Wildlife and sports photographers carry long lenses on monopods, and have to tilt them, hold them and follow a subject with them.
We want a single-axis tilt head for monopods and tripods, sold as a premium tool: holding power and feel come before price.

1. Volume: 1,500 a year.
2. Load: lens and camera of 20 kg together, with their centre of gravity 50 mm above the mounting face. Nothing may yield in any position, including with the monopod lying on its side.
3. Tilt: at least 80 degrees up and 80 degrees down from level, with the angle readable on the head.
4. One hand control for the tilt, from free through drag to locked in one turn at most. Drag runs from under 1 N m to at least 1.5 N m. Locked with 2 N m on the control, the head holds the full load at every tilt.
5. Play when locked: 0.3 degrees at most.
6. Underneath, it fits a 3/8-16 stud and also the usual 38 mm camera dovetail clamps with 45 degree flanks.
7. On top, it takes lens feet with a 1/4-20 thread to ISO 1222. The lens goes on and off the head without tools. Whatever stays on the lens fits 38 mm dovetail clamps, and our head also takes customers' own 38 mm plates, which vary by 0.5 mm either way.
8. The lens can be shifted at least 25 mm in all to balance it, and can't slide off while that is done.
9. Mass 700 g at most. Height from underside to mounting face 110 mm at most.
10. Used outdoors in rain and dust. A dealer can take the brake apart with ordinary hand tools.
11. The maker is a small camera accessory factory without a hardening furnace. One person assembles each head at a bench with a small press.

# The design

**What the lens does to the head**

1. The load is 200 N, and I rate the head for 250 N to keep some in hand. The mounting face ends up 47 mm above the tilt axis, so the centre of gravity is 97 mm from it. With the lens pointing straight up or down, the brake must hold 200 × 0.097 = 19.4 N m. With the monopod on its side, the same moment acts across the tilt axis.

**Carrying the axis**

2. The shaft sits in a yoke with two ears. A single arm 15 mm thick would take the sideways moment over its own thickness, as a couple of 19.4 / 0.015 = 1,300 N. Two 5 mm ears with 36 mm between them stand 41 mm apart at their centres, which gives 470 N.
3. The axis is 47 mm above the underside. That leaves 4.5 mm between the 12 mm foot and the lowest friction plates. The foot is itself a 38 mm dovetail, with the 3/8-16 thread through its middle.

**Holding 19.4 N m with two fingers**

4. An M8 thread turns hand torque into squeeze. With greased friction of 0.13 and a rolling thrust bearing, 2 N m gives 2 / 0.00074 = 2,700 N. A plain greased collar of 7 mm mean radius would cut this to about 1,200 N, so a needle bearing is worth its price. The parts are sized for a hand's full 4 N m at a friction of 0.11, which gives 6.1 kN.
5. A hub clamped straight between two faces holds 2 × 0.1 × 2,700 × 0.0187 = 10 N m, which is too little. I stack thin plates on both sides of the hub, tied in turn to hub and yoke. Two pairs a side make six rubbing faces, and only 18 N m if grease lowers friction to 0.06. Three pairs make ten faces: 30 N m at 0.06 and 50 N m at 0.1.
6. The hub's sides are hollow, so only a band from 17 to 20.4 mm radius is squeezed. This gives the 18.7 mm mean radius used above.
7. The moving plates are stainless 420 at 45 HRC, and the fixed ones soft 304. Hard on soft in anti-galling grease resists seizing. Six holes in each plate store grease just inward of the squeezed band.
8. The squeeze runs from knob to pressure ring, through both stacks to the far ear, and back through the shaft's head. The ring slides in the near ear and is still 1 mm clear of its face when locked, so the ears aren't pulled together.

**Drag before lock**

9. Solid parts alone would jump from loose to locked. A wave spring sits between ring and bearing, and over 1.1 mm of knob travel it raises the squeeze from about 30 to 90 N. At a friction of 0.1 that is 0.6 to 1.7 N m of drag. Then the bearing meets the ring's sleeve, and the full force passes by the spring.
10. The travel takes 1.1 / 1.25 × 360 = 317 degrees. A washer on the shaft's end stops the knob there.

**Plates that float but don't rattle**

11. Each plate hangs on two pins by a round hole and a slot 0.4 mm longer, which takes up pitch error. On m6 dowels 25 and 29 mm apart, holes 0.05 mm over the pins' nominal size would leave 0.34 to 0.40 degrees of play in all. That is too much, so the holes are between 0.02 and 0.03 mm over nominal: 2 × (0.026 / 25 + 0.028 / 29) = 0.004 rad, or 0.23 degrees at most. A closer fit may stop the plates from sliding freely, which has to be tested.

**Letting go of the lens**

12. A screw-driven jaw grips the lens plate. A lever with a short fixed stroke suits plates of one width, and customers' plates vary. This jaw opens 5 mm from our own plate and can shut 1.5 mm further.
13. With 1.5 N m on the small knob, an M6 thread and a plain washer give about 1,400 N. The 45 degree flanks draw the plate onto the floor. At a friction of 0.1 the flanks alone hold about 400 N lengthwise, against 200 N.
14. Two pins guide the jaw and take its tipping, so the stud is only pulled. Screw heads under the plate stop its slide after 16.25 mm each way.

**Making 1,500 a year without a furnace**

- Yoke: 6061-T6 extrusion with the dovetail and the ears' outline in its section, sawn and then milled from four sides. Windows in the foot save weight.
- Hub, stop block, clamp body, jaw, camera plate: milled from 6061-T6 flat bar and anodised. Pocket corners are round, and flanks are open at both ends for the cutter.
- Friction plates: 9,000 of each kind pay for two compound dies. Pin holes and slots are sized afterwards. The hard strip is bought hardened.
- End washers: cut by laser from the 304 strip.
- Shaft and stud: turned from 420 bar bought quenched and tempered. The camera screw is 303.
- Pressure ring: turned from 7075-T6. Bushes: phosphor bronze.
- Knobs: PA6-GF30 moulded over turned metal cores, with 1 degree of draft. The tilt knob's cap has a warning lasered into its black anodising.
- Bought: dowel pins, needle bearing with washers and shims, wave spring, screws.

**Closing the pack between the ears**

1. Press bushes and pins into the hub. Grease the plates and stack them on both sides, with an end washer outside each stack, over a dummy shaft as long as the pack.
2. Put the pressure ring into the near ear from inside and lay the stop block on the foot, then lower the pack between the ears.
3. Push the shaft through from the far side, driving the dummy out, and fit its two key screws.
4. Lift the stop block, slide the yoke pins through the near ear, the tabs and the block, and press the last 7 mm into the far ear.
5. Add wave spring, bearing with its shims, knob, washer, end screw and cap.
6. Screw on the clamp body. Fit springs, jaw with its pins, then the stud through its knob and washer, and the knob's cap.
7. Slide in the camera plate, with its pads, camera screw and first stop screw in place, and fit the last stop screw.

**Check against the brief**

1. Volume: the processes suit 1,500 a year. Not costed.
2. 20 kg without yielding: to be tested, also at the end stop. With the brake open and the lens resting there, 19.4 / 0.0125 = 1,550 N on a bare yoke pin would press a small mark into the hub. A flat stop block on both pins spreads it over 7 × 20 = 140 mm2, which is 11 MPa. The pin inside the block bends at an estimated 900 MPa at most, or 1,130 MPa at the rated 250 N; a pin hardened to 50 HRC bears that. No block there can safely catch a lens falling from level: to stop its 200 × 0.097 = 19.4 J within 10 degrees puts 19.4 / 0.175 = 111 N m on average through the clamp and the camera screw. The tilt knob's cap therefore carries a warning to hold the lens before the brake is opened. Elsewhere to be tested: the hub's 4 mm web is the place to watch, at an estimated 100 MPa with the load sideways and the brake open, or 125 MPa at the rated 250 N.
3. Tilt: met by the head itself, 90 degrees each way, where the hub meets the stop block. A tripod top over 72 mm wide may meet the plate's stop screws, the plate or the lens first. A dot in the moving plates reads against marks every 15 degrees.
4. One turn: 317 degrees to solid contact and an estimated 350 to 2 N m; narrow, to be tested. The last 10 degrees are only 0.035 mm of stack, so each head has to be set with shims at the bearing. Free: missed, as 0.6 N m remains with the knob fully open. Drag of 0.6 to 1.7 N m: to be tested, as a friction of 0.06 would give only 1 N m at the top. Both call for another wave spring, at most 3.7 + 1.1 = 4.8 mm high when free and with 1.5 / (10 × 0.06 × 0.0187) = 134 N at 3.7 mm. Holding: 30 N m calculated at the low friction; to be tested.
5. Play: met by calculation, 0.23 degrees at most against 0.3. Whether the plates still slide freely has to be tested; if they bind, they need wider holes and pins further apart.
6. Stud and dovetail underneath: met, with a 3/8-16 thread through the foot and 38 mm across 45 degree flanks.
7. Lens fitting: met on our head, with a 1/4-20 screw 4.5 mm proud. The plate lifts out after about four turns of the small knob, and plates from 37.5 to 38.5 mm fit. Other clamps take our plate if they are up to 68 mm long and so fit between its stop screws; longer ones need a relief for the screws. Without one the need is missed, and the plate must get stops that retract, unless the buyer agrees to the limit, which is still to be asked.
8. Balance: met with our own plate, 32.5 mm between stops. Missed with customers' plates as they come: those that have no stop screws can slide off. Each head therefore comes with two M3 screws with heads 2 mm high, to clear the 2.2 mm channels in the clamp, and a jig by which a dealer drills and taps their holes 70 mm apart. That leaves 70 - 36 - 5.5 = 28.5 mm of shift, so the need is met once the screws are in; until then such a plate can still slide off. Plates under 76 mm long, or without metal for the holes, have to be swapped for ours.
9. Mass: met, 614 g. Height: met, 47 + 29 + 9 + 9.2 = 94.2 mm.
10. Rain and dust: to be tested. A skirt covers the bearing but nothing is sealed, and the bearing is plain bearing steel in grease; if it rusts, it must be sealed or replaced by a stainless one. Service: hex keys reach the end screws through the caps, and a punch drives out the yoke pins through holes behind them; to be tested.
11. Shop: met. No piece needs hardening, and only pins and bushes need the press.

Still open: the head won't swing quite freely until the wave spring is changed, because this one keeps the pack together. The end stop isn't made to catch a heavy lens dropped with the brake open; whether a warning is enough is for the buyer to say, who has yet to be asked. Another trade-off: nothing returns the head to level.

The model below still lacks the other wave spring, the shims, the warning, and the screws and jig for customers' plates; the warning's artwork and the jig have yet to be drawn. No head goes out without the warning and the screws with their jig, because a falling lens can hurt someone.

design.py (build123d, millimetres) builds the pieces and their assembly, and ends with product, the parts list, where each made piece names the folder of its shop programs. Its other words: bodies: what moves as one, the first standing still; joins: how the copies of a body hold; joints: a tree, each at 0 in the pose drawn; after: joints that move first; holds_by: the pair that keeps a setting, or hand, or load; stops: copies that meet at the end of a range; followers: pushed along until they touch; springs: their two ends; order: each copy with the way it comes from, and how far; show: about six seconds of the product at work; stands: false if it is held, hung or bolted down; mounted: what a wall, door or bench holds; carries: the load of its use; yearly: how many are made in a year; spec: the ratings, loads, sizes and flows of such a product; turn: leaves its place by turning. Part 1 of 2:

FILE: design.py
"""Monopod tilt head with a multi-plate brake and a dovetail clamp."""
from math import atan2, copysign, cos, degrees, radians, sin, tan

from build123d import *


# Standard faces: 38 mm camera dovetail with 45 degree flanks, 3/8-16 UNC tripod thread, 1/4-20 UNC camera screw to ISO 1222
DOVE_W, DOVE_LAND, DOVE_DEPTH = 38, 1.5, 3
INCH = 25.4
TRIPOD_D, TRIPOD_PITCH = INCH * 3 / 8, INCH / 16
CAMERA_D, CAMERA_PITCH, CAMERA_PROUD = INCH / 4, INCH / 20, 4.5
PITCH = {3: 0.5, 4: 0.7, 5: 0.8, 6: 1, 8: 1.25}
EDGE, THREAD_LEAD, DRAFT = 0.4, 0.8, 1
POINT_SLOPE = tan(radians(20))  # of a 140 degree drill

# Yoke
FOOT_R, FOOT_T, FOOT_CORNER, GROOVE_TOP = 35, 12, 4, 9.5
RECESS_D, RECESS_DEPTH, THREAD_MOUTH_D = 13, 0.8, 10.2
WINDOW_R, WINDOW_Y, WINDOW_DEPTH, WINDOW_CORNER, WEB_OFFSET, BOSS_R = 31.3, 14.3, 9.5, 3.2, 1, 8
WEDGE_X, WEDGE_ANGLE, WEDGE_R, WEDGE_DEPTH, FLOOR_BLEND, WINDOW_EDGE = 28.5, 30, 6.5, 17, 1.5, 0.3
EYE_R, EYE_Y, EYE_CORNER = 7, 14.7, 2.2
AXIS_Z, DISC_R, GAP, GAP_FILLET = 47, 21, 36, 2
FLARE_Z, EAR_X, SWEEP_R, SHOULDER_Z = 28, 23, 40, 35
NOTCH_R = 1.1  # room for the cutter between dial and shoulder
TICK_STEP, TICK_D, TICK_DEPTH, TICK_L = 15, 1, 0.25, 4  # tilt scale
YOKE_PIN_D, YOKE_PIN_L, YOKE_PIN_Y, PIN_GRIP = 5, 50, 12.5, 0.02  # two pins in the yoke and two in the hub
PIN_SLIP, KNOCK_OUT_D = 0.02, 4  # a yoke pin slides through the near ear and the tabs, is pressed into the far ear, and is driven out from there
SPOT_D, SPOT_X, WELL_D, KEY_M, KEY_L, KEY_Y = 6, 28, 27, 3, 8, 9.5

# Brake: hard plates run on soft ones in a film of anti-galling grease; bushes, thrust bearing and thread are greased too
PLATE_T, PAIRS, PUNCH_PLAY, PIN_PLAY, FIXED_TAB_R, MOVING_TAB_R = 0.7, 3, 0.1, 0.025, 5.5, 4.5  # pin holes are sized to 0.02 to 0.03 over nominal
PIN_SLOT = 0.4  # one pin hole of each plate is so much longer toward the other, to take up the pins' pitch error and lean
GREASE_D, GREASE_R, GREASE_HOLES = 9, 12, 6  # holes that store grease and save weight, inside the band that is squeezed
INDEX_D, INDEX_R = 2, 23  # a dot in the moving plates, beside the dial, by which the tilt is read
HUB_W, HUB_TOP, HUB_EDGE, HUB_CORNER = 21, 29, 0.6, 1.5
HUB_PIN_D, HUB_PIN_L, HUB_PIN_Y, HUB_PIN_Z = 3, 36, 14.5, 23.5
END_STOP_L, END_STOP_W, END_STOP_H, END_STOP_R, END_STOP_WALL, END_STOP_PLAY, DIP_L, DIP_DEPTH = 36, 20, 9, 1, 1.5, 0.2, 20, 0.7  # block on the yoke pins that ends the tilt
RING_T = 3.2
HOLLOW_R0, HOLLOW_R1, HOLLOW_DEPTH, BOSS_SUNK, RING_RISE = 8, 17, 8.5, 0.5, 1
BORE_D, PLAY, BUSH_D, BUSH_L, BUSH_GRIP = 10, 0.05, 12, 8, 0.04
SLEEVE_D, JOURNAL_END, NOSE_L, RACE_PLAY, RELEASE = 20, 22, 3.5, 0.02, 1.1
SHAFT_HEAD_D, SHAFT_HEAD_T, SHAFT_M, SHAFT_THREAD_L, SHAFT_END_M, SHAFT_END_DEPTH, KEY_HOLE_D = 26, 3.6, 8, 14, 4, 8.5, 3.4
WAVE_SEAT_D, WAVE_D, WAVE_BORE, WAVE_L = 16, 15.6, 12.6, 3.7  # the wave spring gives 30 to 90 N for drag; then the sleeve meets the bearing and takes the locking force
THRUST_D, SHAFT_RACE_T, CAGE_T, KNOB_RACE_T = 21, 2.75, 2, 1  # needle thrust bearing 8 x 21
CORE_X, CORE_D, CORE_L, FLANGE_D, FLANGE_T, MOUTH_D, CORE_GROOVE_Z, CORE_GROOVE_W, CORE_GROOVE_D = 33, 13, 13, 20, 2, 8.5, 3.5, 2, 11.5

# Tilt knob, measured from the bearing face of its core
KNOB_R, KNOB_NECK, KNOB_CONE, KNOB_PARTING, KNOB_L, KNOB_EDGE = 21, 0.5, 2, 5.5, 24, 3
FLUTE_R, FLUTE_DEPTH, FLUTE_STEP, FLUTES, FLUTE_GROUPS = 2.2, 0.8, 18, 5, 3
KNOB_BORE_R, KNOB_BOSS_R, KNOB_FLOOR, RIB_W, RIBS, CAP_T, CAP_PLAY = 17.2, 9, 4, 1.4, 6, 1, 0.4
CAP_HOLE_D = 5  # a hex key reaches the screw that keeps each knob on
SKIRT_R, SKIRT_BORE_R, SKIRT_L = 12, 10.7, 8.5  # dust cover over the bearing and the end of the sleeve

# Clamp, measured from the middle of the hub's top
CLAMP_L, CLAMP_X, BODY_X, JAW_X, CLAMP_CORNER, CLAMP_EDGE = 72, 25.5, 20, 21.5, 3, 2
RIM_H, RIM_W, FLOOR_Z, LIP_H, LIP_REACH = 1, 3, 9, 4, 1.8
TONGUE_T, TONGUE_X, STEP_X = 3.5, 14.5, 12.5
CHANNEL_X, CHANNEL_W, CHANNEL_DEPTH = 1.5, 13, 2.2
CHANNEL_Y, TONGUE_PLAY, RECESS_R = 18, 0.2, 2.2
GUIDE_D, GUIDE_L, GUIDE_Y, GUIDE_Z, GUIDE_W, GUIDE_FLOOR, GUIDE_PLAY = 4, 24, 15, 5, 9, 1.2, 0.1  # two greased pins in blocks under the tongues guide the jaw and hold it down
MOUNT_M, MOUNT_L, MOUNT_Y, MOUNT_HOLE_D, MOUNT_HEAD_D, MOUNT_SUNK = 5, 16, 9, 5.5, 11.2, 0.3
STUD_M, STUD_Z, STUD_IN, JAW_HOLE_D, STROKE = 6, 4.5, 10, 6.6, 5
STUD_HEAD_D, STUD_HEAD_T, STUD_KEY, STUD_SOCKET, DOG_D, RELIEF_W = 8, 5, 4, 2.5, 4.6, 2
SPRING_D, SPRING_WIRE, SPRING_COILS, SPRING_FREE = 3.2, 0.4, 16, 23
SPRING_Y, SPRING_HOLE_D, SPRING_IN_BODY, SPRING_IN_JAW = 25, 3.5, 12, 2

# Clamp knob, measured from the bearing face of its stem; thread and washer are greased
STEM_D, GRIP_R, GRIP_START, GRIP_PARTING, GRIP_END, GRIP_NOSE_R, GRIP_EDGE = 10, 11.2, 10, 14, 27, 9, 2
GRIP_FLATS, GRIP_AF, GRIP_HOLLOW_R = 6, 19.4, 40
STEM_HEAD_D, STEM_HEAD_Z, STEM_THREAD_L, STEM_BORE_D, GRIP_CAP_D, JAW_WASHER_T, JAW_WASHER_BORE = 13, 12.5, 14, 8.5, 15, 1.5, 6.2

# Camera plate
PLATE_L, PLATE_H, PLATE_CORNER, PLATE_EDGE = 85, 9, 4, 0.6
POCKET_W, POCKET_L, POCKET_DEPTH, POCKET_CORNER = 29, 64, 5, 6
OPENING_D, OPENING_X, OPENING_Y = 7.2, 9, 26.4
STOP_M, STOP_L, STOP_Y, STOP_HEAD_D, STOP_SEAT_D, STOP_SEAT_DEPTH = 3, 5, 37, 5.5, 7.5, 1.2
SLOT_W, SLOT_Y = 4.8, 18
PAD_W, PAD_L, PAD_T, PAD_X, PAD_SUNK, PAD_PLAY = 4, 72, 1, 15.8, 0.8, 0.2
SCREW_HEAD_D, SCREW_HEAD_T, WAIST_D, WAIST_L, COIN_W, COIN_DEPTH = 11, 4.2, 4.5, 4.5, 2.5, 2

TILT, TILT_RANGE, SLID, KNOB_TURNED, GRIP_TURNED = 7, 90, 8.2, -7, 7

# Sizes that follow
STACK_T = (2 * PAIRS + 1) * PLATE_T
HUB_X = -GAP / 2 + STACK_T + HUB_W / 2
RING_X = HUB_X + HUB_W / 2 + STACK_T
YOKE_PIN_DROP = DISC_R + END_STOP_WALL + YOKE_PIN_D / 2
PIN_HOLE_L = SPOT_X + YOKE_PIN_L / 2 + 0.2
PIN_DRILL_D, PIN_DRILL_L = YOKE_PIN_D - 0.2, PIN_HOLE_L + 0.6
MOUNT_DEPTH = MOUNT_L - FLOOR_Z + 2 * PITCH[MOUNT_M]
STUD_DEPTH = STUD_IN + 1.5 * PITCH[STUD_M]
DOG_L = STUD_DEPTH + 2 * PITCH[STUD_M] + (STUD_M - PITCH[STUD_M]) / 2 * POINT_SLOPE - STUD_IN
SLEEVE_END = CORE_X - KNOB_RACE_T - CAGE_T - SHAFT_RACE_T
SHAFT_END = CORE_X + CORE_L + RELEASE
SHAFT_L = EAR_X + SHAFT_END
LIP_X, ROOT_X = DOVE_W / 2 - LIP_REACH, DOVE_W / 2 + DOVE_LAND
BODY_W, BODY_MIDDLE = CLAMP_X + BODY_X, (CLAMP_X - BODY_X) / 2
STEP_Z, CLAMP_TOP = FLOOR_Z - TONGUE_T, FLOOR_Z + LIP_H
STEM_X, STEM_L = CLAMP_X + JAW_WASHER_T, GRIP_END - CAP_T
STUD_END = STEM_X + STEM_THREAD_L + STROKE
STUD_L = STUD_END - BODY_X + STUD_IN + DOG_L
JAW_GAP, LUG_Y, BLOCK_Y = JAW_X - BODY_X, GUIDE_Y - GUIDE_W / 2, GUIDE_Y + GUIDE_W / 2
GUIDE_DRILL_D, GUIDE_DEPTH = GUIDE_D - 0.2, GUIDE_L - CLAMP_X + STEP_X + JAW_GAP + 1
SPRING_L, SPRING_Z = SPRING_IN_BODY + JAW_GAP + SPRING_IN_JAW, STEP_Z / 2
SCREW_L = PLATE_H - POCKET_DEPTH + PAD_T - PAD_SUNK + CAMERA_PROUD
BRAKE_OPEN, CLAMP_OPEN = -360 * RELEASE / PITCH[SHAFT_M], -360 * STROKE / PITCH[STUD_M]
TRAVEL = STOP_Y - STOP_HEAD_D / 2 - CHANNEL_Y
TICKS, TICK_R = 2 * TILT_RANGE // TICK_STEP + 1, DISC_R + TICK_D / 2 - TICK_DEPTH
UP, DOWN = (Align.CENTER, Align.CENTER, Align.MIN), (Align.CENTER, Align.CENTER, Align.MAX)


def pair(y, x=0, z=0):
    return [(x, -y, z), (x, y, z)]


def right(x, y=0, z=0):
    """A piece's z axis along +x."""
    return Pos(x, y, z) * Plane.YZ.location


def left(x, y=0, z=0):
    return right(x, y, z) * Rot(Y=180)


def drilled(d, depth):
    """A blind hole from z = 0 downward, with the point of a 140 degree drill."""
    with BuildPart() as hole:
        Cylinder(d / 2, depth, align=DOWN)
        with Locations((0, 0, -depth)):
            Cone(0, d / 2, d / 2 * POINT_SLOPE, align=DOWN)
    return hole.part


def tapped(m, depth):
    """A blind metric thread, drilled two pitches deeper."""
    with BuildPart() as hole:
        Cylinder(m / 2, depth, align=DOWN)
        add(drilled(m - PITCH[m], depth + 2 * PITCH[m]))
    return hole.part


def yoke_section():
    """The extruded section: dovetail foot, flared sides, round top."""
    side, neck = DOVE_W / 2, DOVE_W / 2 - DOVE_DEPTH
    with BuildSketch() as section:
        with BuildLine():
            Polyline((0, 0), (side, 0), (side, DOVE_LAND), (neck, DOVE_LAND + DOVE_DEPTH), (neck, GROOVE_TOP - DOVE_DEPTH), (side, GROOVE_TOP), (side, FOOT_T))
            TangentArc((DISC_R, FLARE_Z), (side, FOOT_T), tangent=(0, -1))
            Line((DISC_R, FLARE_Z), (DISC_R, AXIS_Z))
            mirror(about=Plane.YZ)
            CenterArc((0, AXIS_Z), DISC_R, 0, 180)
        make_face()
    return section.sketch


def window_outline(deep=False):
    """A large window beside the X-shaped web; its deep part runs under the ear as a wedge."""
    with BuildSketch() as window:
        Polygon((0, -WEB_OFFSET), (WINDOW_Y - WEB_OFFSET, -WINDOW_Y), (FOOT_R, -WINDOW_Y), (FOOT_R, WINDOW_Y), (WINDOW_Y - WEB_OFFSET, WINDOW_Y), (0, WEB_OFFSET), align=None)
        Circle(BOSS_R, mode=Mode.SUBTRACT)
        if deep:
            reach = WEDGE_X / tan(radians(WEDGE_ANGLE))
            Polygon((0, -reach), (WEDGE_X, 0), (0, reach), align=None, mode=Mode.INTERSECT)
            fillet(window.vertices().sort_by(Axis.X)[-1], WEDGE_R)
        else:
            Circle(WINDOW_R, mode=Mode.INTERSECT)
        fillet([v for v in window.vertices() if abs(v.Y) > BOSS_R / 2], WINDOW_CORNER)
    return window.sketch


def window_room(outline, depth):
    """A window's pocket, blended into its floor."""
    with BuildPart() as room:
        extrude(outline, depth, dir=(0, 0, 1))
        fillet(room.edges().group_by(Axis.Z)[-1], FLOOR_BLEND)
    return room.part


def eye_outline():
    """A small window between the arms of the web."""
    with BuildSketch() as eye:
        with Locations((0, EYE_Y)):
            Circle(EYE_R)
        Rectangle(2 * FOOT_R, 2 * WINDOW_Y, mode=Mode.INTERSECT)
        fillet(eye.vertices().group_by(Axis.Y)[-1], EYE_CORNER)
    return eye.sketch


def dial_outline():
    """The far ear: a round dial between two shoulders."""
    with BuildSketch() as ear:
        with Locations((0, AXIS_Z)):
            Circle(DISC_R)
        Rectangle(2 * FOOT_R, SHOULDER_Z, align=(Align.CENTER, Align.MIN))
        fillet([v for v in ear.vertices() if abs(v.X) < DISC_R], NOTCH_R)
    return ear.sketch


def make_yoke():
    top = AXIS_Z + DISC_R
    with BuildPart() as yoke:
        extrude(Plane.YZ * yoke_section(), FOOT_R + 1, both=True)
        Cylinder(FOOT_R, 3 * top, mode=Mode.INTERSECT)
        fillet([e for e in yoke.edges().filter_by(Axis.Z) if e.center().Z < DOVE_LAND and abs(e.center().Y) > 1], FOOT_CORNER)
        chamfer(yoke.edges().group_by(Axis.Z)[0], EDGE)
        with BuildSketch(Plane.XZ):  # the gap, and the sweep of each ear down to the foot
            with Locations((0, FOOT_T)):
                RectangleRounded(GAP, top, GAP_FILLET, align=(Align.CENTER, Align.MIN))
            with Locations((-EAR_X - SWEEP_R, top), (EAR_X + SWEEP_R, top)):
                SlotCenterToCenter(2 * DISC_R, 2 * SWEEP_R, rotation=90)
        extrude(amount=FOOT_R, both=True, mode=Mode.SUBTRACT)
        with PolarLocations(0, 2):
            add(window_room(window_outline(), WINDOW_DEPTH), mode=Mode.SUBTRACT)
            add(window_room(window_outline(deep=True), WEDGE_DEPTH), mode=Mode.SUBTRACT)
        for turn in (0, 180):
            extrude(Rot(Z=turn) * eye_outline(), FOOT_T, dir=(0, 0, 1), mode=Mode.SUBTRACT)
        chamfer([e for rim in yoke.faces().sort_by(Axis.Z)[0].inner_wires() for e in rim.edges()], WINDOW_EDGE)
        Cylinder(RECESS_D / 2, RECESS_DEPTH, align=UP, mode=Mode.SUBTRACT)
        with Locations(Location((0, 0, RECESS_DEPTH), (180, 0, 0))):
            CounterSinkHole(TRIPOD_D / 2, THREAD_MOUTH_D / 2, FOOT_T, 90)  # 3/8-16 UNC
        with Locations((-EAR_X, 0, SHOULDER_Z)):
            Box(FOOT_R, 2 * FOOT_R, top, align=(Align.MAX, Align.CENTER, Align.MIN), mode=Mode.SUBTRACT)
        with BuildSketch(Plane.YZ.offset(-GAP / 2)):  # far ear: dial, bore, key screws
            with Locations((0, AXIS_Z)):
                Rectangle(2 * FOOT_R, 2 * FOOT_R)
            add(dial_outline(), mode=Mode.SUBTRACT)
            with Locations((0, AXIS_Z)):
                Circle(BORE_D / 2)
                with GridLocations(2 * KEY_Y, 0, 2, 1):
                    Circle(KEY_M / 2)
        extrude(amount=-FOOT_R, mode=Mode.SUBTRACT)
        with Locations(right(-EAR_X, 0, AXIS_Z)), PolarLocations(TICK_R, TICKS, 0, TICKS * TICK_STEP):  # tilt scale
            Cylinder(TICK_D / 2, TICK_L, align=UP, mode=Mode.SUBTRACT)
        with Locations(right(EAR_X, 0, AXIS_Z)):  # near ear: bore for the sleeve
            Cylinder(SLEEVE_D / 2, EAR_X, align=DOWN, mode=Mode.SUBTRACT)
        with Locations(right(EAR_X, 0, AXIS_Z), left(-EAR_X, 0, AXIS_Z)):  # room for the knob and for the shaft's head
            Cylinder(WELL_D / 2, FOOT_R, align=UP, mode=Mode.SUBTRACT)
        with Locations(*[right(*p) for p in pair(YOKE_PIN_Y, SPOT_X, AXIS_Z - YOKE_PIN_DROP)]):
            Cylinder(SPOT_D / 2, FOOT_R, align=UP, mode=Mode.SUBTRACT)
            Cylinder((YOKE_PIN_D + PIN_SLIP) / 2, SPOT_X, align=DOWN, mode=Mode.SUBTRACT)
            Cylinder((YOKE_PIN_D - PIN_GRIP) / 2, PIN_HOLE_L, align=DOWN, mode=Mode.SUBTRACT)
            add(drilled(PIN_DRILL_D, PIN_DRILL_L), mode=Mode.SUBTRACT)
        with Locations(*[left(*p) for p in pair(YOKE_PIN_Y, -SPOT_X, AXIS_Z - YOKE_PIN_DROP)]):
            Cylinder(SPOT_D / 2, FOOT_R, align=UP, mode=Mode.SUBTRACT)
            Cylinder(KNOCK_OUT_D / 2, SPOT_X, align=DOWN, mode=Mode.SUBTRACT)
    return yoke.part


def friction_plate(pin_y, pin_z, pin_d, tab_r, index=False):
    """A disc with one wide tab that floats on two pins, by a hole and a slot."""
    reach = (pin_y ** 2 + pin_z ** 2) ** 0.5
    lean = degrees(atan2(pin_z, pin_y) - atan2((reach ** 2 - (DISC_R - tab_r) ** 2) ** 0.5, DISC_R - tab_r))
    with BuildPart() as plate:
        with BuildSketch():
            with BuildLine():
                rim = CenterArc((0, 0), DISC_R, -90, 90 + lean)
                tab = CenterArc((pin_y, pin_z), tab_r, lean, 90 - lean)
                Line(rim @ 1, tab @ 0)
                Line(tab @ 1, (0, pin_z + tab_r))
                mirror(about=Plane.YZ)
            make_face()
            Circle((BORE_D + PUNCH_PLAY) / 2, mode=Mode.SUBTRACT)
            with Locations((-pin_y, pin_z)):
                Circle((pin_d + PIN_PLAY) / 2, mode=Mode.SUBTRACT)
            with Locations((pin_y, pin_z)):
                SlotCenterToCenter(PIN_SLOT, pin_d + PIN_PLAY, mode=Mode.SUBTRACT)
            with PolarLocations(GREASE_R, GREASE_HOLES):
                Circle(GREASE_D / 2, mode=Mode.SUBTRACT)
            if index:
                with Locations((0, INDEX_R)):
                    Circle(INDEX_D / 2, mode=Mode.SUBTRACT)
        extrude(amount=PLATE_T)
    return plate.part


def make_fixed_plate():
    return friction_plate(YOKE_PIN_Y, YOKE_PIN_DROP, YOKE_PIN_D, FIXED_TAB_R)


def make_moving_plate():
    return friction_plate(HUB_PIN_Y, HUB_PIN_Z, HUB_PIN_D, MOVING_TAB_R, index=True)


def ring(outer, bore, length):
    with BuildPart() as part:
        Cylinder(outer / 2, length, align=UP)
        Hole(bore / 2)
    return part.part


def make_end_washer():
    return ring(2 * DISC_R, BORE_D + 2 * PUNCH_PLAY, PLATE_T)


def make_hub():
    with BuildPart() as hub:
        with BuildSketch():
            Circle(DISC_R)
            Rectangle(2 * DISC_R, HUB_TOP, align=(Align.CENTER, Align.MIN))
        extrude(amount=HUB_W / 2, both=True)
        chamfer(hub.edges().filter_by(Axis.Z).group_by(Axis.Y)[-1], HUB_CORNER)
        chamfer(hub.edges().filter_by(Plane.XY), HUB_EDGE)
        Hole(BUSH_D / 2)
        with Locations((-HUB_PIN_Y, HUB_PIN_Z), (HUB_PIN_Y, HUB_PIN_Z)):
            Hole((HUB_PIN_D - PIN_GRIP) / 2)
        for side in (Plane.XY, -Plane.XY):  # hollow sides and sunk bosses put the squeeze on the plates' rims
            with BuildSketch(side.offset(HUB_W / 2)):
                Circle(HOLLOW_R1)
                Circle(HOLLOW_R0, mode=Mode.SUBTRACT)
            extrude(amount=-HOLLOW_DEPTH, mode=Mode.SUBTRACT)
            with Locations(side.offset(HUB_W / 2)):
                Cylinder(HOLLOW_R1, BOSS_SUNK, align=DOWN, mode=Mode.SUBTRACT)
        with Locations(Plane.ZX.offset(HUB_TOP)), Locations(*pair(MOUNT_Y)):
            add(tapped(MOUNT_M, MOUNT_DEPTH), mode=Mode.SUBTRACT)
    return hub.part

def make_stop_block():
    """Drawn like a fixed plate. The hub's flat sides land on its two ends; the dip between them clears the hub's round."""
    with BuildPart() as block:
        with BuildSketch():
            with Locations((0, DISC_R)):
                RectangleRounded(END_STOP_L, END_STOP_H, END_STOP_R, align=(Align.CENTER, Align.MIN))
                Rectangle(DIP_L, 2 * DIP_DEPTH, mode=Mode.SUBTRACT)
            with Locations((-YOKE_PIN_Y, YOKE_PIN_DROP), (YOKE_PIN_Y, YOKE_PIN_DROP)):
                Circle((YOKE_PIN_D + END_STOP_PLAY) / 2, mode=Mode.SUBTRACT)
        extrude(amount=END_STOP_W / 2, both=True)
    return block.part


def make_bush():
    with BuildPart() as bush:
        add(ring(BUSH_D + BUSH_GRIP, BORE_D, BUSH_L))
        chamfer(bush.edges().filter_by(GeomType.CIRCLE).group_by(Axis.Z)[-1].sort_by(SortBy.RADIUS)[-1], EDGE)
    return bush.part


def make_pressure_ring():
    with BuildPart() as part:
        Cylinder(DISC_R, RING_T, align=UP)
        chamfer(part.edges().filter_by(GeomType.CIRCLE), EDGE)
        with Locations((0, 0, RING_T)):  # coned back and sleeve
            Cone(DISC_R - EDGE, (SLEEVE_D - PLAY) / 2, RING_RISE, align=UP)
        Cylinder((SLEEVE_D - PLAY) / 2, SLEEVE_END - RING_X, align=UP)
        chamfer(part.edges().sort_by(Axis.Z)[-1], EDGE)
        with Locations((0, 0, SLEEVE_END - RING_X)):
            CounterBoreHole(BORE_D / 2, WAVE_SEAT_D / 2, WAVE_L)
    return part.part


def make_shaft():
    """z = 0 under the head."""
    with BuildPart() as shaft:
        Cylinder(SHAFT_HEAD_D / 2, SHAFT_HEAD_T, align=DOWN)
        chamfer(shaft.edges().sort_by(Axis.Z)[0], EDGE)
        Cylinder((BORE_D - PLAY) / 2, EAR_X + JOURNAL_END, align=UP)
        with Locations((0, 0, EAR_X + JOURNAL_END)):  # a slim cone lifts the plates onto the journal
            Cone((BORE_D - PLAY) / 2, (SHAFT_M - RACE_PLAY) / 2, NOSE_L, align=UP)
        Cylinder((SHAFT_M - RACE_PLAY) / 2, SHAFT_L, align=UP)  # the thrust bearing slides over thread and shank
        chamfer(shaft.edges().sort_by(Axis.Z)[-1], THREAD_LEAD)
        with Locations((0, 0, SHAFT_L)):
            add(tapped(SHAFT_END_M, SHAFT_END_DEPTH), mode=Mode.SUBTRACT)
        with GridLocations(2 * KEY_Y, 0, 2, 1):
            Hole(KEY_HOLE_D / 2)
    return shaft.part

def make_knob_core():
    with BuildPart() as core:
        Cylinder(FLANGE_D / 2, FLANGE_T, align=UP)
        Cylinder(CORE_D / 2, CORE_L, align=UP)  # knurled
        with Locations((0, 0, CORE_GROOVE_Z)):
            add(ring(CORE_D, CORE_GROOVE_D, CORE_GROOVE_W), mode=Mode.SUBTRACT)
        Hole(SHAFT_M / 2)
        Cylinder(MOUTH_D / 2, FLANGE_T, align=UP, mode=Mode.SUBTRACT)
    return core.part


def make_tilt_knob():
    slope = tan(radians(DRAFT))
    with BuildPart() as knob:
        with BuildSketch(Plane.XZ) as profile:
            with BuildLine():
                Polyline((KNOB_R, KNOB_PARTING), (KNOB_R - slope * (KNOB_L - KNOB_PARTING), KNOB_L), (KNOB_BORE_R, KNOB_L), (KNOB_BORE_R, KNOB_L - CAP_T),
                         (CORE_D / 2 + slope * (KNOB_L - CORE_L), KNOB_L - CAP_T), (CORE_D / 2, CORE_L), (0, CORE_L), (0, 0), (SKIRT_BORE_R, 0),
                         (SKIRT_BORE_R + slope * SKIRT_L, -SKIRT_L), (SKIRT_R - slope * SKIRT_L, -SKIRT_L), (SKIRT_R, KNOB_NECK), (KNOB_R - KNOB_EDGE, KNOB_CONE))
                RadiusArc((KNOB_R - KNOB_EDGE, KNOB_CONE), (KNOB_R, KNOB_PARTING), -4)
            make_face()
            fillet(profile.vertices().group_by(Axis.Y)[-1].sort_by(Axis.X)[-1], KNOB_EDGE)
        revolve()
        with BuildSketch(Plane.XY.offset(KNOB_PARTING)) as flutes:
            for group in range(FLUTE_GROUPS):
                with PolarLocations(KNOB_R + FLUTE_R - FLUTE_DEPTH, FLUTES, group * 360 / FLUTE_GROUPS + FLUTE_STEP / 2, FLUTES * FLUTE_STEP):
                    Circle(FLUTE_R)
        for length in (KNOB_L, -KNOB_PARTING):
            extrude(flutes.sketch, length, taper=-DRAFT, mode=Mode.SUBTRACT)
        with BuildSketch(Plane.XY.offset(KNOB_L - CAP_T)) as cells:  # cored between ribs
            Circle(KNOB_BORE_R - 0.2)
            Circle(KNOB_BOSS_R, mode=Mode.SUBTRACT)
            with PolarLocations(KNOB_BOSS_R, RIBS):
                Rectangle(2 * KNOB_BOSS_R, RIB_W, mode=Mode.SUBTRACT)
            fillet(cells.vertices(), 1.5)
        extrude(amount=KNOB_FLOOR + CAP_T - KNOB_L, taper=DRAFT, mode=Mode.SUBTRACT)
        fillet(knob.edges().filter_by_position(Axis.Z, KNOB_FLOOR - 0.01, KNOB_FLOOR + 0.01).filter_by(lambda e: Vector(e.center().X, e.center().Y).length < KNOB_BORE_R), 0.8)
        add(make_knob_core(), mode=Mode.SUBTRACT)
        Cylinder(MOUTH_D / 2, KNOB_L, align=UP, mode=Mode.SUBTRACT)
    return knob.part


def make_tilt_cap():
    return ring(2 * KNOB_BORE_R - CAP_PLAY, CAP_HOLE_D, CAP_T)


def dovetail_way(sunk=0):
    """The room between the clamp's lips, across the clamp; each lip has a lead-in."""
    side = [(ROOT_X + sunk, FLOOR_Z - sunk), (LIP_X, FLOOR_Z + ROOT_X - LIP_X), (LIP_X, CLAMP_TOP - EDGE), (LIP_X + EDGE, CLAMP_TOP)]
    with BuildSketch(Plane.XZ) as way:
        Polygon(*side, *[(-x, z) for x, z in reversed(side)], align=None)
    return way.sketch


def recess(mouth, back, y0, y1):
    """A recess in the side of body or jaw. Its mouth is rounded like its back, so that the two mesh until the jaw's gap is shut."""
    lip = 3 * RECESS_R
    outside = mouth + copysign(lip, mouth - back)
    with BuildSketch() as room:
        Polygon((back, y0), (back, y1), (mouth, y1), (mouth, y1 + lip), (outside, y1 + lip), (outside, y0 - lip), (mouth, y0 - lip), (mouth, y0), align=None)
        fillet(room.vertices(), RECESS_R)
    return room.sketch


def body_recesses():
    """Room for the jaw's tongues and for the blocks under them, on both sides of the lug for the stud, each with its floor."""
    spans = [(LUG_Y, CLAMP_L / 2 + 2 * RECESS_R, STEP_Z), (LUG_Y, BLOCK_Y, GUIDE_FLOOR)]
    return [(recess(-BODY_X, -STEP_X, *ends), z) for y0, y1, z in spans for ends in ((y0, y1), (-y1, -y0))]


def jaw_recesses():
    """The notch for the lug, and the steps under the tongues outside the blocks, each with its roof."""
    notch, y0, y1 = LUG_Y + TONGUE_PLAY, BLOCK_Y - TONGUE_PLAY, CLAMP_L / 2 + 2 * RECESS_R
    spans = [(-notch, notch, FLOOR_Z), (y0, y1, STEP_Z), (-y1, -y0, STEP_Z)]
    return [(recess(-TONGUE_X, -JAW_X, *ends), z + TONGUE_PLAY) for *ends, z in spans]


def channel_outline():
    """The relief for a stop screw's head."""
    with BuildSketch() as channel:
        with Locations((CHANNEL_X, CHANNEL_Y)):
            RectangleRounded(CHANNEL_W, CLAMP_L / 2, RECESS_R, align=(Align.CENTER, Align.MIN))
    return channel.sketch


def underside_pocket():
    with BuildSketch() as pocket:
        with Locations((BODY_MIDDLE, 0)):
            RectangleRounded(BODY_W - 2 * RIM_W, CLAMP_L - 2 * RIM_W, CLAMP_CORNER + 0.5)
    return pocket.sketch


def make_clamp_body():
    with BuildPart() as body:
        with BuildSketch(Plane.XY.offset(-RIM_H)):
            with Locations((BODY_MIDDLE, 0)):
                RectangleRounded(BODY_W, CLAMP_L, CLAMP_CORNER)
        extrude(amount=RIM_H + CLAMP_TOP)
        fillet(body.edges().group_by(Axis.Z)[0], CLAMP_EDGE)
        extrude(underside_pocket(), -RIM_H, mode=Mode.SUBTRACT)
        extrude(dovetail_way(), CLAMP_L, both=True, mode=Mode.SUBTRACT)
        with Locations((0, 0, FLOOR_Z)):
            Box(2 * CLAMP_X, CLAMP_L, LIP_H, align=(Align.MAX, Align.CENTER, Align.MIN), mode=Mode.SUBTRACT)
        for outline, floor in body_recesses():
            extrude(Pos(Z=floor) * outline, FLOOR_Z, dir=(0, 0, 1), mode=Mode.SUBTRACT)
        with BuildSketch(Plane.XY.offset(FLOOR_Z)):
            add(channel_outline())
            mirror(about=Plane.XZ)
        extrude(amount=-CHANNEL_DEPTH, dir=(0, 0, 1), mode=Mode.SUBTRACT)
        with Locations(*pair(MOUNT_Y, z=FLOOR_Z)):
            CounterSinkHole(MOUNT_HOLE_D / 2, MOUNT_HEAD_D / 2 + MOUNT_SUNK, counter_sink_angle=90)
        with Locations(Location((-BODY_X, 0, STUD_Z), (0, -90, 0))):
            add(tapped(STUD_M, STUD_DEPTH), mode=Mode.SUBTRACT)
        with Locations(*[Location(p, (0, -90, 0)) for p in pair(SPRING_Y, -BODY_X, SPRING_Z)]):
            add(drilled(SPRING_HOLE_D, SPRING_IN_BODY), mode=Mode.SUBTRACT)
        with Locations(*[left(*p) for p in pair(GUIDE_Y, -STEP_X, GUIDE_Z)]):
            Cylinder((GUIDE_D + GUIDE_PLAY) / 2, GUIDE_DEPTH, align=DOWN, mode=Mode.SUBTRACT)
            add(drilled(GUIDE_DRILL_D, GUIDE_DEPTH), mode=Mode.SUBTRACT)
    return body.part


def jaw_outline():
    """The jaw from above: a bar with two rounded corners."""
    with BuildSketch() as jaw:
        with Locations((-TONGUE_X, 0)):
            Rectangle(CLAMP_X - TONGUE_X, CLAMP_L, align=(Align.MAX, Align.CENTER))
        fillet(jaw.vertices().group_by(Axis.X)[0], CLAMP_CORNER)
    return jaw.sketch


def make_jaw():
    with BuildPart() as jaw:
        extrude(Pos(Z=-RIM_H) * jaw_outline(), RIM_H + CLAMP_TOP)
        fillet(jaw.edges().group_by(Axis.Z)[0].sort_by(Axis.X)[:-1], CLAMP_EDGE)
        extrude(dovetail_way(TONGUE_PLAY), CLAMP_L, both=True, mode=Mode.SUBTRACT)  # the tongues lie under the floor, so that the plate seats on the body
        with Locations((-JAW_X, 0, GUIDE_FLOOR + TONGUE_PLAY)):
            Box(CLAMP_X, CLAMP_L, CLAMP_TOP, align=(Align.MIN, Align.CENTER, Align.MAX), mode=Mode.SUBTRACT)
        for outline, roof in jaw_recesses():
            extrude(Pos(Z=roof) * outline, CLAMP_TOP, dir=(0, 0, -1), mode=Mode.SUBTRACT)
        with Locations(*[left(*p) for p in pair(GUIDE_Y, -CLAMP_X, GUIDE_Z)]):
            Hole((GUIDE_D - PIN_GRIP) / 2)
        with Locations(Location((-JAW_X, 0, STUD_Z), (0, 90, 0))):
            Hole(JAW_HOLE_D / 2)
        with Locations(*[Location(p, (0, 90, 0)) for p in pair(SPRING_Y, -JAW_X, SPRING_Z)]):
            add(drilled(SPRING_HOLE_D, SPRING_IN_JAW), mode=Mode.SUBTRACT)
    return jaw.part


def make_jaw_spring():
    return ring(SPRING_D, SPRING_D - 2 * SPRING_WIRE, SPRING_L)


def make_stud():
    """z = 0 under the head, which stops the knob. The dog point is tightened on the bottom of the body's hole, with 3 N m and threadlocker."""
    with BuildPart() as stud:
        with BuildSketch(Plane.XZ):
            Polygon((0, -STUD_L), (DOG_D / 2, DOG_D / 2 * POINT_SLOPE - STUD_L), (DOG_D / 2, DOG_L - STUD_L), (STUD_M / 2, DOG_L - STUD_L + THREAD_LEAD),
                    (STUD_M / 2, -RELIEF_W), (DOG_D / 2, -RELIEF_W), (DOG_D / 2, 0), (0, 0), align=None)
        revolve()
        Cylinder(STUD_HEAD_D / 2, STUD_HEAD_T, align=UP)
        chamfer(stud.edges().sort_by(Axis.Z)[-1], EDGE)
        with BuildSketch(Plane.XY.offset(STUD_HEAD_T)):
            RegularPolygon(STUD_KEY / 2, 6, major_radius=False)
        extrude(amount=-STUD_SOCKET, mode=Mode.SUBTRACT)
        with Locations((0, 0, STUD_HEAD_T)):
            add(drilled(STUD_KEY, STUD_SOCKET + 0.5), mode=Mode.SUBTRACT)
    return stud.part


def make_clamp_stem():
    with BuildPart() as stem:
        Cylinder(STEM_D / 2, STEM_L, align=UP)
        with Locations((0, 0, STEM_L)):
            Cylinder(STEM_HEAD_D / 2, STEM_L - STEM_HEAD_Z, align=DOWN)  # knurled
            CounterBoreHole(STUD_M / 2, STEM_BORE_D / 2, STEM_L - STEM_THREAD_L)
    return stem.part


def make_clamp_knob():
    slope = tan(radians(DRAFT))
    with BuildPart() as knob:
        with BuildSketch(Plane.XZ) as profile:
            Polygon((STEM_D / 2, GRIP_START), (GRIP_NOSE_R, GRIP_START), (GRIP_R, GRIP_PARTING), (GRIP_R - slope * (GRIP_END - GRIP_PARTING), GRIP_END), (GRIP_CAP_D / 2, GRIP_END),
                    (GRIP_CAP_D / 2, STEM_L), (STEM_HEAD_D / 2, STEM_L), (STEM_HEAD_D / 2, STEM_HEAD_Z), (STEM_D / 2, STEM_HEAD_Z), align=None)
            fillet(profile.vertices().group_by(Axis.Y)[-1].sort_by(Axis.X)[-1], GRIP_EDGE)
        revolve()
        for k in range(GRIP_FLATS):
            flat = Rot(Z=360 * k / GRIP_FLATS) * Pos(GRIP_AF / 2 + GRIP_HOLLOW_R, 0, GRIP_PARTING) * Face(Wire.make_circle(GRIP_HOLLOW_R))
            for length in (GRIP_END, -GRIP_END):
                extrude(flat, length, taper=-DRAFT, mode=Mode.SUBTRACT)
    return knob.part


def make_clamp_cap():
    return ring(GRIP_CAP_D - CAP_PLAY, CAP_HOLE_D, CAP_T)


def make_camera_plate():
    side, neck, roof = DOVE_W / 2, DOVE_W / 2 - DOVE_DEPTH, DOVE_LAND + DOVE_DEPTH
    with BuildPart() as plate:
        with BuildSketch():
            RectangleRounded(DOVE_W, PLATE_L, PLATE_CORNER)
        extrude(amount=PLATE_H)
        chamfer(plate.edges().group_by(Axis.Z)[0], PLATE_EDGE)  # leads the plate in between the lips
        with BuildSketch(Plane.XZ):
            Polygon((side, DOVE_LAND), (side, roof), (neck, roof), align=None)
            mirror(about=Plane.YZ)
        extrude(amount=PLATE_L, both=True, mode=Mode.SUBTRACT)
        with BuildSketch():
            RectangleRounded(POCKET_W, POCKET_L, POCKET_CORNER)
        extrude(amount=POCKET_DEPTH, mode=Mode.SUBTRACT)
        with BuildSketch():
            with GridLocations(OPENING_X, 2 * OPENING_Y, 3, 2):
                Circle(OPENING_D / 2)
            SlotCenterToCenter(2 * SLOT_Y, SLOT_W, rotation=90)
            with Locations((0, -SLOT_Y)):
                Circle(CAMERA_D / 2)  # 1/4-20 UNC entry that keeps the screw captive
        extrude(amount=PLATE_H, mode=Mode.SUBTRACT)
        with BuildSketch(Plane.XY.offset(PLATE_H)):
            with GridLocations(2 * PAD_X, 0, 2, 1):
                SlotOverall(PAD_L + PAD_PLAY, PAD_W + PAD_PLAY, rotation=90)
        extrude(amount=-PAD_SUNK, mode=Mode.SUBTRACT)
        with Locations(*[Location(p, (180, 0, 0)) for p in pair(STOP_Y)]):
            CounterBoreHole(STOP_M / 2, STOP_SEAT_D / 2, STOP_SEAT_DEPTH)
    return plate.part


def make_pad():
    with BuildPart() as pad:
        with BuildSketch():
            SlotOverall(PAD_L, PAD_W)
        extrude(amount=PAD_T)
    return pad.part


def make_camera_screw():
    """z = 0 under the head; 1/4-20 UNC beyond the waist."""
    with BuildPart() as screw:
        Cylinder(SCREW_HEAD_D / 2, SCREW_HEAD_T, align=DOWN)
        Cylinder(WAIST_D / 2, WAIST_L, align=UP)
        with Locations((0, 0, WAIST_L)):
            Cylinder(CAMERA_D / 2, SCREW_L - WAIST_L, align=UP)
        chamfer(screw.edges().sort_by(Axis.Z)[-1], THREAD_LEAD)
        chamfer(screw.edges().sort_by(Axis.Z)[0], EDGE)
        with Locations((0, 0, -SCREW_HEAD_T)):
            Box(SCREW_HEAD_D, COIN_W, COIN_DEPTH, align=UP, mode=Mode.SUBTRACT)
    return screw.part


def socket_screw(m, length, head, key):
    """A bought screw, shank toward -z; head: its outline as (radius, z) from the shank to the top."""
    tip, top = 0.6 * PITCH[m], head[-1][1]
    with BuildPart() as screw:
        with BuildSketch(Plane.XZ):
            Polygon((0, -length), (m / 2 - tip, -length), (m / 2, tip - length), *head, (0, top), align=None)
        revolve()
        with BuildSketch(Plane.XY.offset(top)):
            RegularPolygon(key / 2, 6, major_radius=False, rotation=30)
        extrude(amount=-0.6 * key, mode=Mode.SUBTRACT)
    return screw.part


def cap_screw(m, length, head_d, key):
    return socket_screw(m, length, [(m / 2, 0), (head_d / 2, 0), (head_d / 2, 0.9 * m), (head_d / 2 - 0.1 * m, m)], key)


def dowel(d, length):
    with BuildPart() as pin:
        Cylinder(d / 2, length, align=UP)
        chamfer(pin.edges().filter_by(GeomType.CIRCLE), d / 10)
    return pin.part


REST_Y, REST_Z = CLAMP_L / 2, HUB_TOP - RIM_H + CLAMP_EDGE
LEAN = degrees(atan2(REST_Y * cos(radians(TILT)) - REST_Z * sin(radians(TILT)) - DOVE_W / 2, AXIS_Z + REST_Y * sin(radians(TILT)) + REST_Z * cos(radians(TILT)) - EDGE))
YOKE = Pos(Z=DOVE_W / 2 * cos(radians(LEAN)) - EDGE * sin(radians(LEAN))) * Rot(X=LEAN - 90)
AXLE = YOKE * Pos(Z=AXIS_Z)
HEAD = AXLE * Rot(X=TILT)
CLAMP = HEAD * Pos(HUB_X, 0, HUB_TOP)
PLATE = CLAMP * Pos(0, -SLID, FLOOR_Z)
STUD = CLAMP * Pos(Z=STUD_Z)


def stack(first):
    """Every second place in both stacks, counted outward from the hub."""
    return [HUB_X + side * (HUB_W / 2 + (k + 0.5) * PLATE_T) - PLATE_T / 2 for side in (-1, 1) for k in range(first, 2 * PAIRS, 2)]


if __name__ == "__main__":
    fixed, moving, end_washer, bush, spring, pad = make_fixed_plate(), make_moving_plate(), make_end_washer(), make_bush(), make_jaw_spring(), make_pad()
    yoke_pin, hub_pin, guide_pin = dowel(YOKE_PIN_D, YOKE_PIN_L), dowel(HUB_PIN_D, HUB_PIN_L), dowel(GUIDE_D, GUIDE_L)
    stop_screw = cap_screw(STOP_M, STOP_L, STOP_HEAD_D, 2.5)
    mount_screw = socket_screw(MOUNT_M, MOUNT_L, [(MOUNT_M / 2, (MOUNT_M - MOUNT_HEAD_D) / 2), (MOUNT_HEAD_D / 2, 0)], 3)
    key_screw = socket_screw(KEY_M, KEY_L, [(KEY_M / 2, 0), (2.85, 0), (2.85, 0.3), (2.3, 1.1), (1.3, 1.65)], 2)
    knob, grip = AXLE * right(CORE_X) * Rot(Z=KNOB_TURNED), STUD * left(-STEM_X) * Rot(Z=GRIP_TURNED)

    assembly = Compound(children=[
        YOKE * make_yoke(),  # Yoke-1
        *[AXLE * right(-YOKE_PIN_L / 2, y, -YOKE_PIN_DROP) * yoke_pin for y in (-YOKE_PIN_Y, YOKE_PIN_Y)],  # Yoke pin
        AXLE * right(-EAR_X) * make_shaft(),  # Shaft-1
        *[AXLE * left(*p) * key_screw for p in pair(KEY_Y, -EAR_X - SHAFT_HEAD_T)],  # Key screw
        *[AXLE * right(x) * Rot(Z=180) * fixed for x in stack(1)],  # Fixed plate
        *[HEAD * right(x) * moving for x in stack(0)],  # Moving plate
        *[AXLE * right(x) * end_washer for x in (-GAP / 2, RING_X - PLATE_T)],  # End washer
        AXLE * right(HUB_X) * Rot(Z=180) * make_stop_block(),  # Stop block-1
        HEAD * right(HUB_X) * make_hub(),  # Hub-1
        *[HEAD * place * bush for place in (right(HUB_X - HUB_W / 2 + BOSS_SUNK), left(HUB_X + HUB_W / 2 - BOSS_SUNK))],  # Bush
        *[HEAD * right(HUB_X - HUB_PIN_L / 2, y, HUB_PIN_Z) * hub_pin for y in (-HUB_PIN_Y, HUB_PIN_Y)],  # Hub pin
        AXLE * right(RING_X) * make_pressure_ring(),  # Pressure ring-1
        AXLE * right(SLEEVE_END - WAVE_L) * ring(WAVE_D, WAVE_BORE, WAVE_L),  # Wave spring-1
        AXLE * right(SLEEVE_END) * ring(THRUST_D, SHAFT_M, SHAFT_RACE_T),  # Shaft race-1
        AXLE * right(SLEEVE_END + SHAFT_RACE_T) * ring(THRUST_D, SHAFT_M, CAGE_T),  # Needle cage-1
        AXLE * right(CORE_X - KNOB_RACE_T) * ring(THRUST_D, SHAFT_M, KNOB_RACE_T),  # Knob race-1
        knob * make_knob_core(),  # Knob core-1
        knob * make_tilt_knob(),  # Tilt knob-1
        knob * Pos(Z=KNOB_L - CAP_T) * make_tilt_cap(),  # Tilt cap-1
        AXLE * right(SHAFT_END) * ring(12, 4.3, 1),  # Shaft washer-1
        AXLE * right(SHAFT_END + 1) * cap_screw(SHAFT_END_M, 8, 7, 3),  # Shaft screw-1
        CLAMP * make_clamp_body(),  # Clamp body-1
        *[CLAMP * Pos(p) * mount_screw for p in pair(MOUNT_Y, z=FLOOR_Z - MOUNT_SUNK)],  # Clamp screw
        CLAMP * make_jaw(),  # Jaw-1
        *[CLAMP * right(*p) * guide_pin for p in pair(GUIDE_Y, -CLAMP_X, GUIDE_Z)],  # Guide pin
        *[CLAMP * left(*p) * spring for p in pair(SPRING_Y, SPRING_IN_BODY - BODY_X, SPRING_Z)],  # Jaw spring
        STUD * left(-STUD_END) * make_stud(),  # Stud-1
        STUD * left(-CLAMP_X) * ring(STEM_D, JAW_WASHER_BORE, JAW_WASHER_T),  # Jaw washer-1
        grip * make_clamp_stem(),  # Clamp stem-1
        grip * make_clamp_knob(),  # Clamp knob-1
        grip * Pos(Z=STEM_L) * make_clamp_cap(),  # Clamp cap-1
        PLATE * make_camera_plate(),  # Camera plate-1
        *[PLATE * Pos(x, 0, PLATE_H - PAD_SUNK) * Rot(Z=90) * pad for x in (-PAD_X, PAD_X)],  # Pad
        *[PLATE * Pos(p) * Rot(X=180) * stop_screw for p in pair(STOP_Y, z=STOP_SEAT_DEPTH)],  # Stop screw
        PLATE * Pos(0, SLOT_Y, POCKET_DEPTH) * make_camera_screw(),  # Camera screw-1
    ])

def made(folder, material, finish, **more):
    return {"folder": folder, "material": material, "finish": finish, **more}


def thread(male, m, start, end):
    return {"male": male, "d": m, "pitch": PITCH[m], "from": start, "to": end}


def at(frame, x=0, y=0, z=0):
    return list((frame * Pos(x, y, z)).position)


def way(frame, x=0, y=0, z=0):
    return list(Vector(at(frame, x, y, z)) - frame.position)


def copies(name, count=2):
    return [f"{name}-{k + 1}" for k in range(count)]


def put(names, direction, travel):
    return {"put": [names] if isinstance(names, str) else names, "from": direction, "travel": travel}


LEFT, RIGHT, TOP, BELOW = [-1, 0, 0], [1, 0, 0], way(HEAD, z=1), way(HEAD, z=-1)


ALU, BLACK = "aluminium 6061-T6", "#26282c anodised aluminium"
TOUGH = "stainless steel 420"  # bar bought quenched and tempered, 1.4028 QT850
HARD_STRIP = "stainless steel 420"  # strip bought hardened and tempered, 1.4021 QT at 45 HRC
product = {
    "name": "Monopod tilt head",
    "yearly": 1500,
    "pieces": {
        "Yoke": made("yoke", ALU, BLACK),
        "Hub": made("hub", ALU, BLACK),
        "Stop block": made("stop_block", ALU, BLACK),
        "Bush": made("bush", "phosphor bronze", "bronze"),
        "Fixed plate": made("fixed_plate", "stainless steel 304", "stainless steel"),
        "Moving plate": made("moving_plate", HARD_STRIP, "stainless steel"),
        "End washer": made("end_washer", "stainless steel 304", "stainless steel"),
        "Pressure ring": made("pressure_ring", "aluminium 7075-T6", BLACK),
        "Shaft": made("shaft", TOUGH, "stainless steel", threads=[thread(True, SHAFT_M, [0, 0, SHAFT_L - SHAFT_THREAD_L], [0, 0, SHAFT_L])]),
        "Knob core": made("knob_core", "brass C360", "brass", threads=[thread(False, SHAFT_M, [0, 0, FLANGE_T], [0, 0, CORE_L])]),
        "Tilt knob": made("tilt_knob", "PA6-GF30", "black plastic"),
        "Tilt cap": made("tilt_cap", "aluminium 5052-H32", BLACK),
        "Clamp body": made("clamp_body", ALU, BLACK, threads=[thread(False, STUD_M, [-BODY_X, 0, STUD_Z], [STUD_DEPTH - BODY_X, 0, STUD_Z])]),
        "Jaw": made("jaw", ALU, BLACK),
        "Jaw spring": made("jaw_spring", "stainless spring steel 301", "stainless steel"),
        "Stud": made("stud", TOUGH, "stainless steel", threads=[thread(True, STUD_M, [0, 0, DOG_L - STUD_L], [0, 0, -RELIEF_W])]),
        "Clamp stem": made("clamp_stem", ALU, BLACK, threads=[thread(False, STUD_M, [0, 0, 0], [0, 0, STEM_THREAD_L])]),
        "Clamp knob": made("clamp_knob", "PA6-GF30", "black plastic"),
        "Clamp cap": made("clamp_cap", "aluminium 5052-H32", BLACK),
        "Camera plate": made("camera_plate", ALU, BLACK),
        "Pad": made("pad", "rubber EPDM", "black rubber"),
        "Camera screw": made("camera_screw", "stainless steel 303", "stainless steel"),
        "Yoke pin": {"bought": "hardened stainless dowel pin DIN 6325, 5 x 50, m6", "material": "stainless steel 420", "finish": "stainless steel"},
        "Hub pin": {"bought": "hardened stainless dowel pin DIN 6325, 3 x 36, m6", "material": "stainless steel 420", "finish": "stainless steel"},
        "Key screw": {"bought": "ISO7380 M3x8", "finish": "stainless steel"},
        "Guide pin": {"bought": "hardened stainless dowel pin DIN 6325, 4 x 24, m6", "material": "stainless steel 420", "finish": "stainless steel"},
        "Wave spring": {"bought": "stainless crest-to-crest wave spring for a 16 bore, free height 5.4, 90 N at 3.7", "material": "stainless spring steel 301", "finish": "stainless steel", "grams": 1},
        "Shaft race": {"bought": "thick thrust washer LS 0821, 8 x 21 x 2.75", "material": "bearing steel 100Cr6", "finish": "steel"},
        "Needle cage": {"bought": "axial needle roller cage AXK 0821, 8 x 21 x 2, static rating over 20 kN", "material": "bearing steel 100Cr6", "finish": "steel", "grams": 2},
        "Knob race": {"bought": "thrust washer AS 0821, 8 x 21 x 1", "material": "bearing steel 100Cr6", "finish": "steel"},
        "Shaft washer": {"bought": "large washer ISO 7093 size 4", "material": "stainless steel 304", "finish": "stainless steel"},
        "Shaft screw": {"bought": "ISO4762 M4x8", "finish": "stainless steel"},
        "Clamp screw": {"bought": "ISO10642 M5x16", "finish": "stainless steel"},
        "Jaw washer": {"bought": "black stainless thrust washer 6.2 x 10 x 1.5", "material": "stainless steel 304", "finish": "blackened steel"},
        "Stop screw": {"bought": "ISO4762 M3x5", "finish": "stainless steel"},
    },
    "bodies": {
        "yoke": ["Yoke-1"],
        "head": ["Hub-1", *copies("Bush"), *copies("Hub pin"), *copies("Moving plate", 2 * PAIRS), "Clamp body-1", *copies("Clamp screw"), "Stud-1", *copies("Jaw spring")],
        "tilt knob": ["Knob core-1", "Tilt knob-1", "Tilt cap-1", "Knob race-1"],
        "bearing": ["Shaft race-1", "Needle cage-1"],
        "jaw": ["Jaw-1", "Jaw washer-1", *copies("Guide pin")],
        "clamp knob": ["Clamp stem-1", "Clamp knob-1", "Clamp cap-1"],
        "plate": ["Camera plate-1", *copies("Pad"), *copies("Stop screw")],
        "camera screw": ["Camera screw-1"],
    },
    "joins": [  # the stud and all bought screws are also held by threadlocker
        *[[pin, "Yoke-1", "press"] for pin in copies("Yoke pin")],
        *[[part, "Hub-1", "press"] for part in copies("Hub pin") + copies("Bush")],
        *[[pin, "Jaw-1", "press"] for pin in copies("Guide pin")],
        ["Tilt knob-1", "Knob core-1", "overmould"], ["Tilt cap-1", "Tilt knob-1", "glue"],
        ["Clamp knob-1", "Clamp stem-1", "overmould"], ["Clamp cap-1", "Clamp stem-1", "glue"],
        *[[pad, "Camera plate-1", "glue"] for pad in copies("Pad")],
    ],
    "joints": [
        {"name": "brake", "type": "screw", "on": "yoke", "moves": "tilt knob", "at": at(AXLE), "axis": LEFT, "pitch": PITCH[SHAFT_M], "range": [BRAKE_OPEN, 0]},
        {"name": "bearing", "type": "slide", "on": "yoke", "moves": "bearing", "at": at(AXLE, SLEEVE_END), "axis": RIGHT, "range": [0, RELEASE]},
        {"name": "tilt", "type": "hinge", "on": "yoke", "moves": "head", "at": at(AXLE), "axis": RIGHT, "range": [-TILT_RANGE - TILT, TILT_RANGE - TILT],
         "after": {"brake": -270}, "holds_by": ["Moving plate-6", "Fixed plate-6"]},  # one of the ten pairs of faces that hold together
        {"name": "clamp", "type": "screw", "on": "head", "moves": "clamp knob", "at": at(STUD), "axis": RIGHT, "pitch": PITCH[STUD_M], "range": [CLAMP_OPEN, 0]},
        {"name": "jaw", "type": "slide", "on": "head", "moves": "jaw", "at": at(STUD, -JAW_X), "axis": LEFT, "range": [0, STROKE]},  # without the plate it also shuts by JAW_GAP, on narrower plates
        {"name": "balance", "type": "slide", "on": "head", "moves": "plate", "at": at(PLATE), "axis": way(HEAD, y=1), "range": [SLID - TRAVEL, SLID + TRAVEL],
         "after": {"clamp": -90}, "holds_by": ["Clamp body-1", "Camera plate-1"]},  # the jaw wedges the plate onto floor and fixed lip; with the jaw wide open the plate also lifts out
        {"name": "camera screw", "type": "turn-slide", "on": "plate", "moves": "camera screw", "at": at(PLATE, y=SLOT_Y), "axis": way(HEAD, y=1), "about": TOP,
         "range": {"slide": [-2 * SLOT_Y, 0], "turn": [-180, 180]}, "holds_by": "hand"},  # turns without end, and is loose until it is tightened into a camera
    ],
    "stops": [
        {"joint": "tilt", "at": TILT_RANGE - TILT, "between": ["Hub-1", "Stop block-1"]},
        {"joint": "tilt", "at": -TILT_RANGE - TILT, "between": ["Hub-1", "Stop block-1"]},
        {"joint": "brake", "at": BRAKE_OPEN, "between": ["Knob core-1", "Shaft washer-1"]},
        {"joint": "clamp", "at": CLAMP_OPEN, "between": ["Clamp stem-1", "Stud-1"]},
        {"joint": "balance", "at": SLID + TRAVEL, "between": ["Stop screw-1", "Clamp body-1"]},
        {"joint": "balance", "at": SLID - TRAVEL, "between": ["Stop screw-2", "Clamp body-1"]},
        {"joint": "camera screw.slide", "at": 0, "between": ["Camera screw-1", "Camera plate-1"]},
    ],
    "followers": [{"joint": "jaw", "between": ["Jaw washer-1", "Clamp stem-1"], "toward": 1}, {"joint": "bearing", "between": ["Needle cage-1", "Knob race-1"], "toward": 1}],
    "springs": [
        {"copy": "Wave spring-1", "from": ["yoke", at(AXLE, SLEEVE_END - WAVE_L)], "to": ["bearing", at(AXLE, SLEEVE_END)]},
        *[{"copy": name, "from": ["head", at(CLAMP, SPRING_IN_BODY - BODY_X, y, SPRING_Z)], "to": ["jaw", at(CLAMP, -JAW_X - SPRING_IN_JAW, y, SPRING_Z)]}
          for name, y in zip(copies("Jaw spring"), (-SPRING_Y, SPRING_Y))],
    ],
